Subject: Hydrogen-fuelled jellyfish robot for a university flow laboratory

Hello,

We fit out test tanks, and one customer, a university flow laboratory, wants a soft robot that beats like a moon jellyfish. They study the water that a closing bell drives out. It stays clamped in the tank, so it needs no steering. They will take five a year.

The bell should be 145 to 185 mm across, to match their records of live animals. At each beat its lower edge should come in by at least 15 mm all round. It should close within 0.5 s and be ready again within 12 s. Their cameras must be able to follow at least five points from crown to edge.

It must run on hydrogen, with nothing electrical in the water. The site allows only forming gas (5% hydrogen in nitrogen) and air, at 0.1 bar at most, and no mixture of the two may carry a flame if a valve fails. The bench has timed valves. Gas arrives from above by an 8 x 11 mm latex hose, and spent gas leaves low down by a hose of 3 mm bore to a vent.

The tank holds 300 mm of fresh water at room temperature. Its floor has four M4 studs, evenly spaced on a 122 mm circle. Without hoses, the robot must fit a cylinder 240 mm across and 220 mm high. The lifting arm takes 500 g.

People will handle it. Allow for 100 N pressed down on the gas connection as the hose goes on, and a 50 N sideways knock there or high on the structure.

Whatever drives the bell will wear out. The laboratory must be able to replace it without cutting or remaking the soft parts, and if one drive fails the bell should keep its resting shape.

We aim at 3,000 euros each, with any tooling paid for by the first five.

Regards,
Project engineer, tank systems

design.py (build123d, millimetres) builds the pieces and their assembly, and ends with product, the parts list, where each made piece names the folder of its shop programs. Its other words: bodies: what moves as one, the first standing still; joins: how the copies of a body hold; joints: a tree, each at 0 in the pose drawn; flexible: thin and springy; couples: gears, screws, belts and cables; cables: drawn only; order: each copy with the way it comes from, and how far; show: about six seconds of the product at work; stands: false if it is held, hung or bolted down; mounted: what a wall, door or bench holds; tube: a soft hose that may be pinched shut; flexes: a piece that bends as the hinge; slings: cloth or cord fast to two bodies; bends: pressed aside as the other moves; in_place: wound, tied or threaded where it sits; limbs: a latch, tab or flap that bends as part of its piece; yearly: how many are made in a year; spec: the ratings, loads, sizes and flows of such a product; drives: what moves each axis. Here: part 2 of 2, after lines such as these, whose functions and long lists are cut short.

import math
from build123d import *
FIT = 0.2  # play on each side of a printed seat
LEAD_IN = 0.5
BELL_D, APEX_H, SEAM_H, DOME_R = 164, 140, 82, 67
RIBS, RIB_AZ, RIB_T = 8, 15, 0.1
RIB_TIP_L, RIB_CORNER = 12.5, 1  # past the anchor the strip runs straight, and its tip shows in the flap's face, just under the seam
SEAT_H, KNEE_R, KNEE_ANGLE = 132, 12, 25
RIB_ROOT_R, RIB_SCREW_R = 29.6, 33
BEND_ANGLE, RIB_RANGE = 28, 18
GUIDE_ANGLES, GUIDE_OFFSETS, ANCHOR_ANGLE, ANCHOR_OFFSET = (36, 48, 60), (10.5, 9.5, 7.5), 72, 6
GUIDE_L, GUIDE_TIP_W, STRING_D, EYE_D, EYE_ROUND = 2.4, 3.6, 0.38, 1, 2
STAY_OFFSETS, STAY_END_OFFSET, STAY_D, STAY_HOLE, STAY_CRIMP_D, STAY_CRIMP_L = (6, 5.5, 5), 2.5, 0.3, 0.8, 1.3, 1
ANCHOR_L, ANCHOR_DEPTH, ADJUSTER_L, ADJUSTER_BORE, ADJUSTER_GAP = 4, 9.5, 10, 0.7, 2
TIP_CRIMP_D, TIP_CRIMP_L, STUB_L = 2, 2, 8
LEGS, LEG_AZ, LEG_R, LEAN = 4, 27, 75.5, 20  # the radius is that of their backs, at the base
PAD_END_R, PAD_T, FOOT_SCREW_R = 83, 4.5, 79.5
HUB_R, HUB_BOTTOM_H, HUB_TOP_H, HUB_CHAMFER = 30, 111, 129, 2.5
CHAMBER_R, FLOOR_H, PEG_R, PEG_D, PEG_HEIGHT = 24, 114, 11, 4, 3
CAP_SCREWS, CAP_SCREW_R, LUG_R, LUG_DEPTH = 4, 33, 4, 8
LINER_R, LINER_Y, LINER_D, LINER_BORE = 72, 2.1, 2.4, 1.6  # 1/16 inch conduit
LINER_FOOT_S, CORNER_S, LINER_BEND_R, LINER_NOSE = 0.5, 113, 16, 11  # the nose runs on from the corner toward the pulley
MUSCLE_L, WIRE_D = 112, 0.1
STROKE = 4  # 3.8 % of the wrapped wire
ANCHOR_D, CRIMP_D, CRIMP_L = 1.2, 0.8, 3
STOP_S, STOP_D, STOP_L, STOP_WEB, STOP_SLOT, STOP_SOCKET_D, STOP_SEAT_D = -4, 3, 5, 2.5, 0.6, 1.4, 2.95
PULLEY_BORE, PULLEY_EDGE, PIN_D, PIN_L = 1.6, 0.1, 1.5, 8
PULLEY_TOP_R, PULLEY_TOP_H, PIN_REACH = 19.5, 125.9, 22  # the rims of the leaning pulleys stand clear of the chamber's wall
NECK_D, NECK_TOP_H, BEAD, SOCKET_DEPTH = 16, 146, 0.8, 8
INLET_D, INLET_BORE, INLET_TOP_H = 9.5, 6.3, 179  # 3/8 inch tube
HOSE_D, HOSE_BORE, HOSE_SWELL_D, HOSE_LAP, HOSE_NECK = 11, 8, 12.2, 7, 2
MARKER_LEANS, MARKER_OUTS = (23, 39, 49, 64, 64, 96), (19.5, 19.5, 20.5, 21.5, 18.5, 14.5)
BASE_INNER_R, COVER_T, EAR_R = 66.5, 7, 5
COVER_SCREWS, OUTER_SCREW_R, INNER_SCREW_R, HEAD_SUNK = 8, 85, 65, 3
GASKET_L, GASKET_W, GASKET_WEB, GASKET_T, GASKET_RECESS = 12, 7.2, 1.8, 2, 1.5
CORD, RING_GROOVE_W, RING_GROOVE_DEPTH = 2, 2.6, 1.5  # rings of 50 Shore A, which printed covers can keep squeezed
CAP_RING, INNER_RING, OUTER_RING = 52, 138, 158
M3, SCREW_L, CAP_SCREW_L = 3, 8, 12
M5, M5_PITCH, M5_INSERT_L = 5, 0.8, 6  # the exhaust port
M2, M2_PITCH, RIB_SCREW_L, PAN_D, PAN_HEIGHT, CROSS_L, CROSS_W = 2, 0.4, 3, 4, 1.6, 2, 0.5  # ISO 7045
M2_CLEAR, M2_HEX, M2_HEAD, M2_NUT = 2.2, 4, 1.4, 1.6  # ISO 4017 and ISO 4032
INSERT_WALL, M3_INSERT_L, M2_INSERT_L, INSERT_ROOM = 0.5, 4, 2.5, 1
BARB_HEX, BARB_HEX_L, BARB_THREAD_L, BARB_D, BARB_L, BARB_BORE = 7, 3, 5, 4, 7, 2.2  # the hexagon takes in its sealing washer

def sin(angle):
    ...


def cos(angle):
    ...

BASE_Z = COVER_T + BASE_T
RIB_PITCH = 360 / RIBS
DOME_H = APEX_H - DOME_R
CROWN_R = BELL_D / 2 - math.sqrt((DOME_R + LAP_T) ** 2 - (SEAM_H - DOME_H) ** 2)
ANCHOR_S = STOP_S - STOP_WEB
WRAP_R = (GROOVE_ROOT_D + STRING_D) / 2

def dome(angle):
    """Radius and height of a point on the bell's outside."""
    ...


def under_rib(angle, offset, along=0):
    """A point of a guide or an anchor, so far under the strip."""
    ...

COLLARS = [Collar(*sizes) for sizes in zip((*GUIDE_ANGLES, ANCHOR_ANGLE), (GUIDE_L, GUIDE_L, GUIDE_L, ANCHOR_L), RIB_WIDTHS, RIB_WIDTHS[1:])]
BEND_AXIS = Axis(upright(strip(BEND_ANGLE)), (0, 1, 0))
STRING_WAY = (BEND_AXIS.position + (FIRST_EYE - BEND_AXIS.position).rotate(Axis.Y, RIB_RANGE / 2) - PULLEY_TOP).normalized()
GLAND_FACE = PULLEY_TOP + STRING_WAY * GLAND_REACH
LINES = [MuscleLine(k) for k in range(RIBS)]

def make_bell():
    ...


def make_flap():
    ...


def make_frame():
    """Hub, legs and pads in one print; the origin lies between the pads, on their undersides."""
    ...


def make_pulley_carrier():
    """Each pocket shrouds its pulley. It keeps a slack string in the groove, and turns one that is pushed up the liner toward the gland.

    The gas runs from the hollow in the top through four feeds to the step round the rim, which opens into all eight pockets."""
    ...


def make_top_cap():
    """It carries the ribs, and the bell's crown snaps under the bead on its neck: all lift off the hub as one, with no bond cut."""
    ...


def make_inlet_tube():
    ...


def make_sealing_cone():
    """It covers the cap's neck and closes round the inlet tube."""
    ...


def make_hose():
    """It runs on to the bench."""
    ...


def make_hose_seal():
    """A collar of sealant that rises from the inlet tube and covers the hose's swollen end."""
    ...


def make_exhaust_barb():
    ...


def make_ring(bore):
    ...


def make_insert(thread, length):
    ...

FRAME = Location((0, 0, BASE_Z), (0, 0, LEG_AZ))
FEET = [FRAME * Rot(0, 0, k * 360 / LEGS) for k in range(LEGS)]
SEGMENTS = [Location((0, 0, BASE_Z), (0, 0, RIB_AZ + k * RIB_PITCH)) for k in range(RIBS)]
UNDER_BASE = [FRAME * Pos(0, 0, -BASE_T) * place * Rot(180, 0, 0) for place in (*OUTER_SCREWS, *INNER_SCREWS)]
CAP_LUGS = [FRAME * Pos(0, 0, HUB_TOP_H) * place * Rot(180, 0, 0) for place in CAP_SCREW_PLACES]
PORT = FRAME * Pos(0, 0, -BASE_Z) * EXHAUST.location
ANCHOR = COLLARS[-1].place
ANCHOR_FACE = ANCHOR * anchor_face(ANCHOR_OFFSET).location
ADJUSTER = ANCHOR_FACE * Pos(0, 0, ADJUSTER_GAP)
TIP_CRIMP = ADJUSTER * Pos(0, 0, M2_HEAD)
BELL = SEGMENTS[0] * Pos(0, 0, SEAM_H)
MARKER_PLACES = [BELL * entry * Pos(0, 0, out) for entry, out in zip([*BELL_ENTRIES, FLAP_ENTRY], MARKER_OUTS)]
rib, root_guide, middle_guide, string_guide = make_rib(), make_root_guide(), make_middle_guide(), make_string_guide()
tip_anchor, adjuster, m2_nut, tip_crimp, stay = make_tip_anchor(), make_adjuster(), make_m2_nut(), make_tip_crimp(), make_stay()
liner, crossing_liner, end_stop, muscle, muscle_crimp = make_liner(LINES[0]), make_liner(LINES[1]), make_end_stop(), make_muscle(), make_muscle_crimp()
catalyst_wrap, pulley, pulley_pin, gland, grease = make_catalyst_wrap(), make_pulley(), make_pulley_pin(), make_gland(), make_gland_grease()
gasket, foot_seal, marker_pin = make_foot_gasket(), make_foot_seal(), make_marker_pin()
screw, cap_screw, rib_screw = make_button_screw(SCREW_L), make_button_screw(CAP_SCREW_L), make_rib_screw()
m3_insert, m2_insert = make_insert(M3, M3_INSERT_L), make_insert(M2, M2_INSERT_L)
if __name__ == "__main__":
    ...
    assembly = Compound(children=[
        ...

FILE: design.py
        Pos(0, 0, COVER_T - RING_GROOVE_DEPTH / 2) * make_ring(INNER_RING),  # Inner ring-1
        Pos(0, 0, COVER_T - RING_GROOVE_DEPTH / 2) * make_ring(OUTER_RING),  # Outer ring-1
        *[place * m3_insert for place in UNDER_BASE],  # Cover insert
        *[place * Pos(0, 0, COVER_T - HEAD_SUNK) * screw for place in UNDER_BASE],  # Cover screw
        PORT * make_insert(M5, M5_INSERT_L),  # Exhaust insert-1
        PORT * make_exhaust_barb(),  # Exhaust barb-1
        FRAME * make_frame(),  # Frame-1
        *[foot * Pos(LINER_R, 0, -GASKET_RECESS) * gasket for foot in FEET],  # Foot gasket
        *[foot * Pos(FOOT_SCREW_R, 0, 0) * m3_insert for foot in FEET],  # Foot insert
        *[foot * Pos(FOOT_SCREW_R, 0, PAD_T) * screw for foot in FEET],  # Foot screw
        *[foot * Pos(FOOT_SCREW_R, 0, PAD_T) * foot_seal for foot in FEET],  # Foot seal
        *[FRAME * line.foot.location * liner for line in LINES[::2]],  # Liner
        *[FRAME * line.foot.location * crossing_liner for line in LINES[1::2]],  # Crossing liner
        *[FRAME * line.liner.offset(STOP_S).location * end_stop for line in LINES],  # End stop
        *[FRAME * line.liner.offset(ANCHOR_S).location * muscle for line in LINES],  # Muscle
        *[FRAME * line.liner.offset(ANCHOR_S + MUSCLE_L).location * muscle_crimp for line in LINES],  # Muscle crimp
        *[FRAME * line.liner.offset(ANCHOR_S + MUSCLE_L).location * catalyst_wrap for line in LINES],  # Catalyst wrap
        FRAME * Pos(0, 0, FLOOR_H) * make_pulley_carrier(),  # Pulley carrier-1
        *[FRAME * line.pulley.location * pulley for line in LINES],  # Pulley
        *[FRAME * line.pulley.offset(-PIN_L / 2).location * pulley_pin for line in LINES],  # Pulley pin
        *[FRAME * line.gland.location * gland for line in LINES],  # Gland
        *[FRAME * line.gland.offset(-LEAD_IN).location * grease for line in LINES],  # Gland grease
        Pos(0, 0, BASE_Z + HUB_TOP_H - RING_GROOVE_DEPTH / 2) * make_ring(CAP_RING),  # Cap ring-1
        FRAME * Pos(0, 0, HUB_TOP_H) * make_top_cap(),  # Top cap-1
        *[lug * m3_insert for lug in CAP_LUGS],  # Cap insert
        *[lug * Pos(0, 0, LUG_DEPTH) * cap_screw for lug in CAP_LUGS],  # Cap screw
        *[segment * Pos(RIB_SCREW_R, 0, SEAT_H) * rib for segment in SEGMENTS],  # Rib
        *[segment * Pos(RIB_SCREW_R, 0, SEAT_H) * m2_insert for segment in SEGMENTS],  # Rib insert
        *[segment * Pos(RIB_SCREW_R, 0, SEAT_H + RIB_T) * rib_screw for segment in SEGMENTS],  # Rib screw
        *[segment * COLLARS[0].place * root_guide for segment in SEGMENTS],  # Root guide
        *[segment * COLLARS[1].place * middle_guide for segment in SEGMENTS],  # Middle guide
        *[segment * COLLARS[2].place * string_guide for segment in SEGMENTS],  # String guide
        *[segment * ANCHOR * tip_anchor for segment in SEGMENTS],  # Tip anchor
        *[segment * ADJUSTER * adjuster for segment in SEGMENTS],  # Adjuster
        *[segment * ANCHOR_FACE * Pos(0, 0, -ANCHOR_L - M2_NUT) * m2_nut for segment in SEGMENTS],  # Lock nut
        *[segment * ANCHOR_FACE * Pos(0, 0, -M2_NUT) * m2_nut for segment in SEGMENTS],  # Anchor nut
        *[segment * TIP_CRIMP * tip_crimp for segment in SEGMENTS],  # Tip crimp
        *[FRAME * line.stay_lug * stay for line in LINES],  # Stay
        BELL * make_bell(),  # Bell-1
        BELL * make_flap(),  # Flap-1
        Pos(0, 0, BASE_Z + NECK_TOP_H - SOCKET_DEPTH) * make_inlet_tube(),  # Inlet tube-1
        Pos(0, 0, BASE_Z + APEX_H) * make_sealing_cone(),  # Sealing cone-1
        Pos(0, 0, BASE_Z + INLET_TOP_H - HOSE_LAP) * make_hose(),  # Hose-1
        Pos(0, 0, BASE_Z + INLET_TOP_H - HOSE_LAP) * make_hose_seal(),  # Hose seal-1
        *[place * marker_pin for place in MARKER_PLACES],  # Marker pin
    ])

NUMBERS = range(1, RIBS + 1)
SECTORS = [*NUMBERS[::2], *NUMBERS[1::2]]
SECTOR_HALF = 26  # half the width of the strip of bell that a rib carries
IVORY, SILICONE, SEALANT = "#ddd0ac plastic", "translucent #c2bd9c silicone", "translucent #cbc795 silicone"
MUSCLE = f"shape memory muscle actuator wire, NiTi {WIRE_D} x {MUSCLE_L}, 90 C grade, bare, with its two crimps"
LINER = {"bought": f"PTFE tube {LINER_D} x {LINER_BORE}, sodium-etched outside for bonding", "material": "PTFE", "finish": "white plastic", "flexible": True, "grams": 0.7}


def copies(piece, count):
    return [f"{piece}-{k}" for k in range(1, count + 1)]


def guides(rib_number):
    return [f"{piece}-{rib_number}" for piece in ("Root guide", "Middle guide", "String guide", "Tip anchor")]


LINERS = copies("Liner", LEGS) + copies("Crossing liner", LEGS)
MARKERS = copies("Marker pin", len(MARKER_OUTS))


def at(place, point=(0, 0, 0)):
    return list((place * Pos(point)).position)


def way(place, direction):
    return list((place * Pos(direction)).position - place.position)


def bend(name, number):
    """The axis about which a rib, and the silicone over it, closes."""
    segment = SEGMENTS[number - 1]
    return {"name": f"{name} {number}", "at": at(segment, BEND_AXIS.position), "axis": way(segment, BEND_AXIS.direction), "range": [0, RIB_RANGE]}


def threaded_on(part, segment, collar):
    """The step in which a guide or the anchor comes over the rib's straight tip; a guide slides on up the arc."""
    step = {"put": [part], "from": way(segment * ANCHOR, (1, 0, 0)), "travel": RIB_TIP_L + ADJUSTER_L}
    if collar.angle < ANCHOR_ANGLE:
        step["turn"] = {"at": at(segment, (CROWN_R, 0, DOME_H)), "axis": way(segment, (0, 1, 0)), "angle": ANCHOR_ANGLE - collar.angle}
    return step


def skin_box(number):
    """The eighth of the bell that lies over a rib: a strip for the odd ribs, the corner between two strips for the even ones."""
    span = {1: (SECTOR_HALF, BELL_D), 0: (-SECTOR_HALF - FIT, SECTOR_HALF + FIT), -1: (-BELL_D, -SECTOR_HALF)}
    x, y = (span[round(part((number - 1) * RIB_PITCH))] for part in (cos, sin))
    return [[x[0], y[0], -SEAM_H], [x[1], y[1], dome(BEND_ANGLE + 2).Y - SEAM_H]]


def sector(name, copy, number):
    return {**bend(name, number), "of": copy, "box": skin_box(number), "after": {f"rib {number}": RIB_RANGE}}


def skin(number):
    """The sectors of bell and flap that a rib carries."""
    return [f"bell {number}", f"flap {number}" if number < RIBS else "Flap-1"]


def string(number):
    """From the muscle's crimp round the liner's bend, over the pulley, through gland, guides and adjuster to the tip crimp."""
    line, segment, rib_body = LINES[number - 1], SEGMENTS[number - 1], f"rib {number}"
    up, run, out = way(FRAME, line.liner.z_dir), way(FRAME, line.run.normalized()), way(segment, STRING_WAY)
    points = [[f"crimp {number}", at(FRAME, line.liner.offset(ANCHOR_S + MUSCLE_L + CRIMP_L - 1).origin), up], ["frame", at(FRAME, line.liner.offset(CORNER_S - line.bend_reach).origin), up]]
    points += [["frame", at(FRAME, line.passage.offset(reach).origin), run] for reach in (line.bend_reach, 0.98 * line.run.length)]
    for body, angle in (("frame", line.wrap_start), ("frame", (line.wrap_start + 105) / 2), (f"pulley {number}", 105), ("frame", 90)):
        points.append([body, at(FRAME, line.wrap(angle)[0]), way(FRAME, line.wrap(angle)[1])])
    points.append(["frame", at(segment, GLAND_FACE), out])
    eyes = [Vector(at(segment, under_rib(angle, offset))) for angle, offset in zip(GUIDE_ANGLES, GUIDE_OFFSETS)]
    path = [Vector(points[-1][1]), *eyes, Vector(at(segment * ADJUSTER, (0, 0, -ADJUSTER_L)))]
    points += [[rib_body, list(eye), list((after - before).normalized())] for before, eye, after in zip(path, eyes, path[2:])]
    along = way(segment * ADJUSTER, (0, 0, 1))
    points.append([rib_body, list(path[-1]), along])
    points.append([rib_body, at(segment * TIP_CRIMP, (0, 0, TIP_CRIMP_L)), along])
    return {"d": STRING_D, "finish": "stainless steel", "through": points}


TAILS = {
    1: ((68, 14, 82), (50, 3, 68), (28, -7, 59), (3, -15, 40), (-20, -20, 31), (-41, -22, 20), (-47, -20, 0.2)),
    2: ((30, 58, 74), (20, 52, 62), (-7, 42, 43), (-16, 38, 30), (-20, 36, 0.2)),
    3: ((-12, 55, 88), (-16, 42, 76), (-25, 25, 59), (-37, 5, 34), (-50, -8, 0.2)),
    7: ((10, -60, 88), (3, -45, 80), (-2, -38, 64), (-17, -30, 34), (-36, -30, 0.2)),
    8: ((45, -24, 90), (10, 6, 87), (-11, 18, 79), (-29, 16, 70), (-46, 10, 55), (-55, 2, 30), (-56, 0, 0.2)),
}


def tail(number):
    crimp = SEGMENTS[number - 1] * TIP_CRIMP
    if number not in TAILS:
        return {"d": STRING_D, "finish": "stainless steel", "through": [[f"rib {number}", at(crimp, (0, 0, TIP_CRIMP_L + reach)), way(crimp, TOP)] for reach in (0, STUB_L)]}
    path = [Vector(at(crimp, (0, 0, TIP_CRIMP_L))), *map(Vector, TAILS[number])]
    ways = [list((b - a).normalized()) for a, b in zip(path, [*path[2:], path[-1]])]
    start = [f"rib {number}", list(path[0]), way(crimp, (-1, 0, 1))]
    return {"d": STRING_D, "finish": "stainless steel", "through": [start, *(["frame", list(point), direction] for point, direction in zip(path[1:], ways))]}


TOP, BELOW = [0, 0, 1], [0, 0, -1]
product = {
    "name": "Hydrogen-fuelled jellyfish robot",
    "yearly": 5,
    "pieces": {
        "Bell": {"folder": "bell", "material": "silicone", "finish": SILICONE},
        "Flap": {"folder": "flap", "material": "silicone", "finish": SILICONE},
        "Sealing cone": {"folder": "sealing_cone", "material": "silicone", "finish": SEALANT},
        "Gland": {"folder": "gland", "material": "silicone", "finish": SILICONE},
        "Foot gasket": {"folder": "foot_gasket", "material": "silicone", "finish": SILICONE},
        "Rib": {"folder": "rib", "material": "stainless spring steel 301", "finish": "#3a3a40 steel", "flexible": True},
        "Root guide": {"folder": "root_guide", "material": "resin", "finish": IVORY},
        "Middle guide": {"folder": "middle_guide", "material": "resin", "finish": IVORY},
        "String guide": {"folder": "string_guide", "material": "resin", "finish": IVORY},
        "Tip anchor": {"folder": "tip_anchor", "material": "resin", "finish": IVORY},
        "End stop": {"folder": "end_stop", "material": "resin", "finish": "#d9822b plastic"},
        "Frame": {"folder": "frame", "material": "PA12", "finish": IVORY},
        "Top cap": {"folder": "top_cap", "material": "PA12", "finish": IVORY},
        "Base": {"folder": "base", "material": "PA12", "finish": IVORY},
        "Bottom cover": {"folder": "bottom_cover", "material": "PA12", "finish": IVORY},
        "Pulley carrier": {"folder": "pulley_carrier", "material": "resin", "finish": IVORY},
        "Pulley": {"folder": "pulley", "material": "acetal (POM)", "finish": "grey plastic"},
        "Inlet tube": {"folder": "inlet_tube", "material": "acrylic", "finish": "clear"},
        "Catalyst wrap": {"folder": "catalyst_wrap", "material": "felt", "finish": "black felt"},  # a felt of multi-walled carbon nanotubes
        "Liner": LINER,
        "Crossing liner": LINER,
        "Muscle": {"bought": MUSCLE, "material": "nickel-titanium", "finish": "blackened steel", "grams": 0.03},
        "Muscle crimp": {"bought": MUSCLE, "material": "brass", "finish": "brass", "grams": 0.01},
        "Tip crimp": {"bought": "crimp tube 2 x 2", "material": "brass", "finish": "brass", "grams": 0.04},
        "Stay": {"bought": f"braided aramid cord {STAY_D}, with two crimp tubes {STAY_CRIMP_D} x {STAY_CRIMP_L}", "material": "aramid cord", "finish": "#d8c470 cord", "grams": 0.03},
        "Adjuster": {"bought": f"vented hexagon screw M2 x {ADJUSTER_L}", "material": "stainless steel 304", "finish": "stainless steel", "grams": 0.3, "threads": [{"male": True, "d": M2, "pitch": M2_PITCH, "from": [0, 0, 0], "to": [0, 0, -ADJUSTER_L]}]},
        "Gland grease": {"bought": "fill of PFPE grease for oxygen service", "material": "PFPE grease", "finish": "white plastic", "grams": 0.01},
        "Hose": {"bought": f"latex gas hose {HOSE_BORE} x {HOSE_D}", "material": "rubber NR", "finish": "#c9a227 rubber", "tube": HOSE_D, "grams": 0.9},
        "Hose seal": {"bought": "bead of RTV silicone sealant", "material": "silicone", "finish": SEALANT, "grams": 0.2},
        "Foot seal": {"bought": "dab of RTV silicone sealant", "material": "silicone", "finish": SEALANT, "grams": 0.25},
        "Marker pin": {"bought": "ball-head pin 0.6 x 25", "material": "stainless steel", "finish": "#c4c0a4 plastic", "grams": 0.15},  # a steel shank under a plastic head
        "Exhaust barb": {"bought": "hose barb M5 for 3 mm hose, with seal", "material": "brass", "finish": "brass", "grams": 2.3, "threads": [{"male": True, "d": M5, "pitch": M5_PITCH, "from": [0, 0, 0], "to": [0, 0, -BARB_THREAD_L]}]},
        "Pulley pin": {"bought": f"knurled pin {PIN_D} x {PIN_L}, straight knurl at one end", "material": "stainless steel 304", "finish": "stainless steel", "grams": 0.11},
        **{name: {"bought": f"ORING {bore}x{CORD}", "material": "rubber EPDM"} for name, bore in (("Cap ring", CAP_RING), ("Inner ring", INNER_RING), ("Outer ring", OUTER_RING))},
        **{name: {"bought": f"INSERT M3x{M3_INSERT_L}"} for name in ("Cover insert", "Foot insert", "Cap insert")},
        "Exhaust insert": {"bought": f"INSERT M5x{M5_INSERT_L}"},
        "Rib insert": {"bought": f"INSERT M2x{M2_INSERT_L}"},
        **{name: {"bought": size, "material": "stainless steel 304", "finish": "stainless steel"} for name, size in (
            ("Cover screw", f"ISO7380 M3x{SCREW_L}"), ("Foot screw", f"ISO7380 M3x{SCREW_L}"), ("Cap screw", f"ISO7380 M3x{CAP_SCREW_L}"),
            ("Rib screw", f"ISO7045 M2x{RIB_SCREW_L}"), ("Lock nut", "ISO4032 M2"), ("Anchor nut", "ISO4032 M2"))},
    },
    "bodies": {
        "frame": ["Base-1", "Frame-1"],
        **{f"rib {k}": [f"Rib-{k}", *guides(k), f"Adjuster-{k}", f"Lock nut-{k}", f"Anchor nut-{k}", f"Tip crimp-{k}"] for k in NUMBERS},
        **{f"crimp {k}": [f"Muscle crimp-{k}"] for k in NUMBERS},
        **{f"pulley {k}": [f"Pulley-{k}"] for k in NUMBERS},
    },
    "joins": [
        # The inserts are melted in with a hot tip
        *[[insert, "Base-1", "press"] for insert in copies("Cover insert", 2 * COVER_SCREWS) + copies("Foot insert", LEGS)],
        *[[insert, "Top cap-1", "press"] for insert in copies("Cap insert", CAP_SCREWS) + copies("Rib insert", RIBS)],
        ["Exhaust insert-1", "Bottom cover-1", "press"],
        *[[f"Gland-{k}", "Frame-1", "press"] for k in NUMBERS],
        *[[f"Pulley pin-{k}", "Pulley carrier-1", "press"] for k in NUMBERS],
        *[[f"End stop-{k}", "Base-1", "press"] for k in NUMBERS],
        # A wrap clings to its wire, and a dot of polyimide varnish at each end keeps it from creeping along
        *[[f"Catalyst wrap-{k}", f"Muscle-{k}", "glue"] for k in NUMBERS],
        # The inlet tube is bonded with epoxy, and the liners are potted in it from end to end, so that no gas stands
        # between liner and leg; bell, flap, cone and seals with silicone adhesive, the ribs being primed
        *[[liner, "Frame-1", "glue"] for liner in LINERS],
        # Guides and anchors hang by their bridges, and the anchor bears on its shoulder; silicone adhesive fills the play of their slots
        *[[guide, f"Rib-{k}", "glue"] for k in NUMBERS for guide in guides(k)],
        *[[seal, "Frame-1", "glue"] for seal in copies("Foot seal", LEGS)],
        *[[pin, "Bell-1", "press"] for pin in MARKERS[:-1]],
        [MARKERS[-1], "Flap-1", "press"],
        ["Flap-1", "Bell-1", "glue"],  # the adhesive also seals the play round each rib's tip
        ["Bell-1", "Top cap-1", "snap"],
        *[["Bell-1", f"Rib-{k}", "glue"] for k in NUMBERS],
        ["Sealing cone-1", "Bell-1", "glue"],
        *[["Sealing cone-1", part, "press"] for part in ("Top cap-1", "Inlet tube-1")],
        ["Inlet tube-1", "Top cap-1", "glue"],
        ["Hose-1", "Inlet tube-1", "press"],
        ["Hose seal-1", "Inlet tube-1", "glue"],
    ],
    "joints": [
        *[{**bend("rib", k), "type": "hinge", "on": "frame", "moves": f"rib {k}", "flexes": f"Rib-{k}"} for k in NUMBERS],
        *[{"name": f"muscle {k}", "type": "slide", "on": "frame", "moves": f"crimp {k}", "at": at(FRAME, line.liner.offset(ANCHOR_S + MUSCLE_L).origin), "axis": way(FRAME, -line.liner.z_dir), "range": [0, STROKE]} for k, line in zip(NUMBERS, LINES)],
        *[{"name": f"pulley {k}", "type": "hinge", "on": "frame", "moves": f"pulley {k}", "at": at(FRAME, line.pulley.origin), "axis": way(FRAME, line.pulley.z_dir)} for k, line in zip(NUMBERS, LINES)],
    ],
    "limbs": [
        *[sector("flap", "Flap-1", k) for k in SECTORS[:-1]],
        *[sector("bell", "Bell-1", k) for k in SECTORS[:-1]],
        {**sector("bell", "Bell-1", RIBS), "with": ["Flap-1", *MARKERS[1:]]},
    ],
    "bends": [[one, other] for k in NUMBERS[::2] for side in (k + 1, k - 1 or RIBS) for one in skin(k) for other in skin(side)],
    # Each stay is the open stop of its rib: it sets the rest position and bears the preload that the cold wire doesn't need
    "slings": [[f"Stay-{k}", "frame", f"rib {k}"] for k in NUMBERS],
    # It is the muscle that drives, and rib and pulley that follow through the string; the ratio is that of the whole stroke
    "couples": [
        *[{"follows": f"muscle {k}", "drive": f"rib {k}", "ratio": STROKE / RIB_RANGE, "cable": True} for k in NUMBERS],
        *[{"follows": f"pulley {k}", "drive": f"rib {k}", "ratio": STROKE / RIB_RANGE * math.degrees(1 / WRAP_R), "cable": True} for k in NUMBERS],
    ],
    # The wire works at 100 to 150 MPa: it is rated at 150, 1.18 N, with a peak of 172, 1.35 N. Liner, greased pulley, gland and
    # guides pass 86 % of that to an arm of 12.7. A stroke takes 0.45 s.
    # Closed in water, rib and bell pull the string with 0.98 N and ask 145 MPa of the wire; the hem has come in by 17, and the rib
    # bears 650 MPa (750 at a shoulder) where it yields at 965. Open, the rib bears 590 MPa and, less the weight that it carries,
    # pulls with 0.68 N: 75 MPa on the cold wire, whose 3.8 % need 60. A finger can push a rib's tip in by 45 before the strip sets.
    # Any rib that is preset to between 0.57 and 0.87 N both reopens and closes under the wire's peak; they are held to 0.63 to 0.77.
    "drives": [{"joint": f"rib {k}", "by": [f"Muscle-{k}", f"Muscle crimp-{k}"], "rated": 0.0128, "peak": 0.0147, "speed": 40} for k in NUMBERS],
    # Supply: four parts of forming gas (5 % hydrogen in nitrogen) to one of air come through the hose at 0.1 bar at most and feed
    # all eight muscles; no mixture of these two carries a flame, whichever valve fails. Each beat gets one dose of 90 ml in 0.45 s,
    # shut between two valves and flushed through with air: 4.5 J a line, of which the wrap burns 0.95. So the gas is nearly as rich at the
    # foot as at the top, and one even coat of platinum brings the wire to 120 to 140 C from end to end, where it needs 110. A coat that
    # is a quarter stronger gives 165 C at most, and one that is a quarter weaker takes a dose of 0.6 s, set on the bench's timer. The
    # spent gas, with 3 % of hydrogen, leaves with the water by the barb for a vent. Nothing aboard is electric: the normally closed
    # valves, their timer and the stop button stand on the bench.
    # The cables are the strings, of nylon-coated 49-strand beading wire.
    "cables": [*map(string, NUMBERS), *map(tail, NUMBERS)],
    "order": [
        {"put": ["Base-1"]},
        {"put": copies("Cover insert", 2 * COVER_SCREWS), "from": BELOW, "travel": 10},
        {"put": copies("Foot insert", LEGS) + copies("Foot gasket", LEGS), "from": TOP, "travel": 10},
        # Each liner goes up its bore on a waxed nylon mandrel that stands out at both ends. Epoxy is injected at the port until it
        # shows at one end, which is then stopped with putty, and on until it shows at the other; the mandrel is drawn once it has cured
        {"group": "lined frame", "steps": [{"put": ["Frame-1"]}, {"put": LINERS, "in_place": "threaded"}]},
        {"put": ["@lined frame"], "from": TOP, "travel": 20},
        {"put": copies("Foot screw", LEGS), "from": TOP, "travel": 12},
        {"put": copies("Foot seal", LEGS), "in_place": "poured"},  # the sealant, here and at the hose, is a paste from a tube
        # Each pulley's bore is wetted with the glands' grease
        {"group": "carrier", "steps": [{"put": ["Pulley carrier-1"]}, *[step for k, line in zip(NUMBERS, LINES) for step in (
            {"put": [f"Pulley-{k}"], "from": way(FRAME, line.pulley.x_dir), "travel": 14},
            {"put": [f"Pulley pin-{k}"], "from": way(FRAME, line.pulley.z_dir), "travel": PIN_REACH + PIN_L / 2},
        )]]},
        {"put": ["@carrier"], "from": TOP, "travel": 25},
        # A string is pushed up its liner ahead of its muscle, is turned by the pulley's shroud, and comes out at the empty seat,
        # where its gland is slipped on. A muscle is changed in the same way, with cap and bell in place
        *[step for k, line in zip(NUMBERS, LINES) for step in (
            {"group": f"muscle line {k}", "steps": [
                {"put": [f"Muscle-{k}", f"Muscle crimp-{k}"]},
                {"put": [f"Catalyst wrap-{k}"], "in_place": "wound"},
                {"put": [f"End stop-{k}"], "path": [way(FRAME, line.liner.z_dir * STOP_L), way(FRAME, line.liner.x_dir * -5)]},
            ]},
            {"put": [f"@muscle line {k}"], "from": way(FRAME, -line.liner.z_dir), "travel": MUSCLE_L + 12},
            *[{"put": [f"{part}-{k}"], "from": way(FRAME, line.gland.z_dir), "travel": 10} for part in ("Gland", "Gland grease")],
        )],
        {"group": "cover", "steps": [
            {"put": ["Bottom cover-1"]},
            *[{"put": [part], "from": way(PORT, TOP), "travel": 10} for part in ("Exhaust insert-1", "Exhaust barb-1")],
            {"put": ["Inner ring-1", "Outer ring-1"], "from": TOP, "travel": 10},
        ]},
        {"put": ["@cover"], "from": BELOW, "travel": 12},
        {"put": copies("Cover screw", 2 * COVER_SCREWS), "from": BELOW, "travel": 12},
        # The stays are dropped through their lugs before the cap goes on, and hang there until the ribs are on
        {"put": ["Cap ring-1"], "from": TOP, "travel": 10},
        {"group": "cap", "steps": [
            {"put": ["Top cap-1"]},
            {"put": copies("Cap insert", CAP_SCREWS), "from": BELOW, "travel": 10},
            {"put": [*copies("Rib insert", RIBS), "Inlet tube-1"], "from": TOP, "travel": 15},
        ]},
        {"put": ["@cap"], "from": TOP, "travel": 10},
        {"put": copies("Cap screw", CAP_SCREWS), "from": BELOW, "travel": 25},
        # Guides and anchor are threaded on the loose rib from its tip, the widest first
        *[step for k, segment in zip(NUMBERS, SEGMENTS) for step in (
            {"group": f"adjuster {k}", "steps": [
                {"put": [f"Adjuster-{k}"]},
                *[{"put": [f"{part}-{k}"], "from": way(segment * ADJUSTER, BELOW), "travel": ADJUSTER_L + 1} for part in ("Anchor nut", "Tip anchor", "Lock nut")],
            ]},
            {"group": f"rib with guides {k}", "steps": [{"put": [f"Rib-{k}"]}, *[threaded_on(part, segment, collar) for part, collar in zip((*guides(k)[:-1], f"@adjuster {k}"), COLLARS)]]},
            {"put": [f"@rib with guides {k}"], "path": [[0, 0, 2], way(segment, (30, 0, 0))]},
        )],
        {"put": copies("Rib screw", RIBS), "from": TOP, "travel": 10},
        # Each rib is held to a template of the bell's curve while its stay is threaded, drawn taut and crimped, and its slots are filled
        {"put": copies("Stay", RIBS), "in_place": "threaded"},
        # With the muscle cold, each string is drawn through guides and adjuster with 0.55 N, and crimped. Once the bell is on and the
        # wires have bedded in, each adjuster is trimmed from under the rim, by 2 either way, until its rib beats the full stroke, and
        # locked: at rest the stay then bears a fifth of the preload
        *[{"put": [f"Tip crimp-{k}"], "from": way(segment * TIP_CRIMP, (0, 0, 1)), "travel": 12} for k, segment in zip(NUMBERS, SEGMENTS)],
        {"group": "skin", "steps": [{"put": ["Bell-1"]}, {"put": ["Flap-1"], "from": BELOW, "travel": 12}]},
        {"put": ["@skin"], "from": TOP, "travel": 100},
        {"put": ["Sealing cone-1"], "from": TOP, "travel": 45},
        {"put": ["Hose-1"], "from": TOP, "travel": 15},

        {"put": ["Hose seal-1"], "in_place": "poured"},
        *[{"put": [f"Marker pin-{k}"], "from": way(place, TOP), "travel": 15} for k, place in enumerate(MARKER_PLACES, 1)],
    ],
    "show": [{"move": {f"{part} {k}": angle for part, numbers in (("rib", NUMBERS), ("bell", NUMBERS), ("flap", NUMBERS[:-1])) for k in numbers}, "seconds": seconds} for angle, seconds in ((RIB_RANGE, 0.7), (0, 2.3)) * 2],
    # It runs clamped in its tank, by four M4 screws through base and cover
    "stands": False,
    "mounted": ["Base-1", "Bottom cover-1"],
    "spec": {
        "grams": 390,
        "loads": [  # a hand that pushes the hose on, and one that knocks against the inlet or the hub
            {"on": "Inlet tube-1", "newtons": 100, "way": BELOW, "at": [0, 0, BASE_Z + INLET_TOP_H]},
            {"on": "Inlet tube-1", "newtons": 50, "way": [1, 0, 0], "at": [0, 0, BASE_Z + INLET_TOP_H]},
            {"on": "Frame-1", "newtons": 50, "way": [1, 0, 0], "at": [-HUB_R, 0, BASE_Z + PULLEY_TOP_H]},
        ],
        "flows": [{"of": "hydrogen and oxygen", "bar": 0.1, "in": [0, 0, BASE_Z + INLET_TOP_H - 1], "out": at(PORT, (0, 0, BARB_HEX_L + BARB_L - 1)), "bore": 0.5}],
    },
}
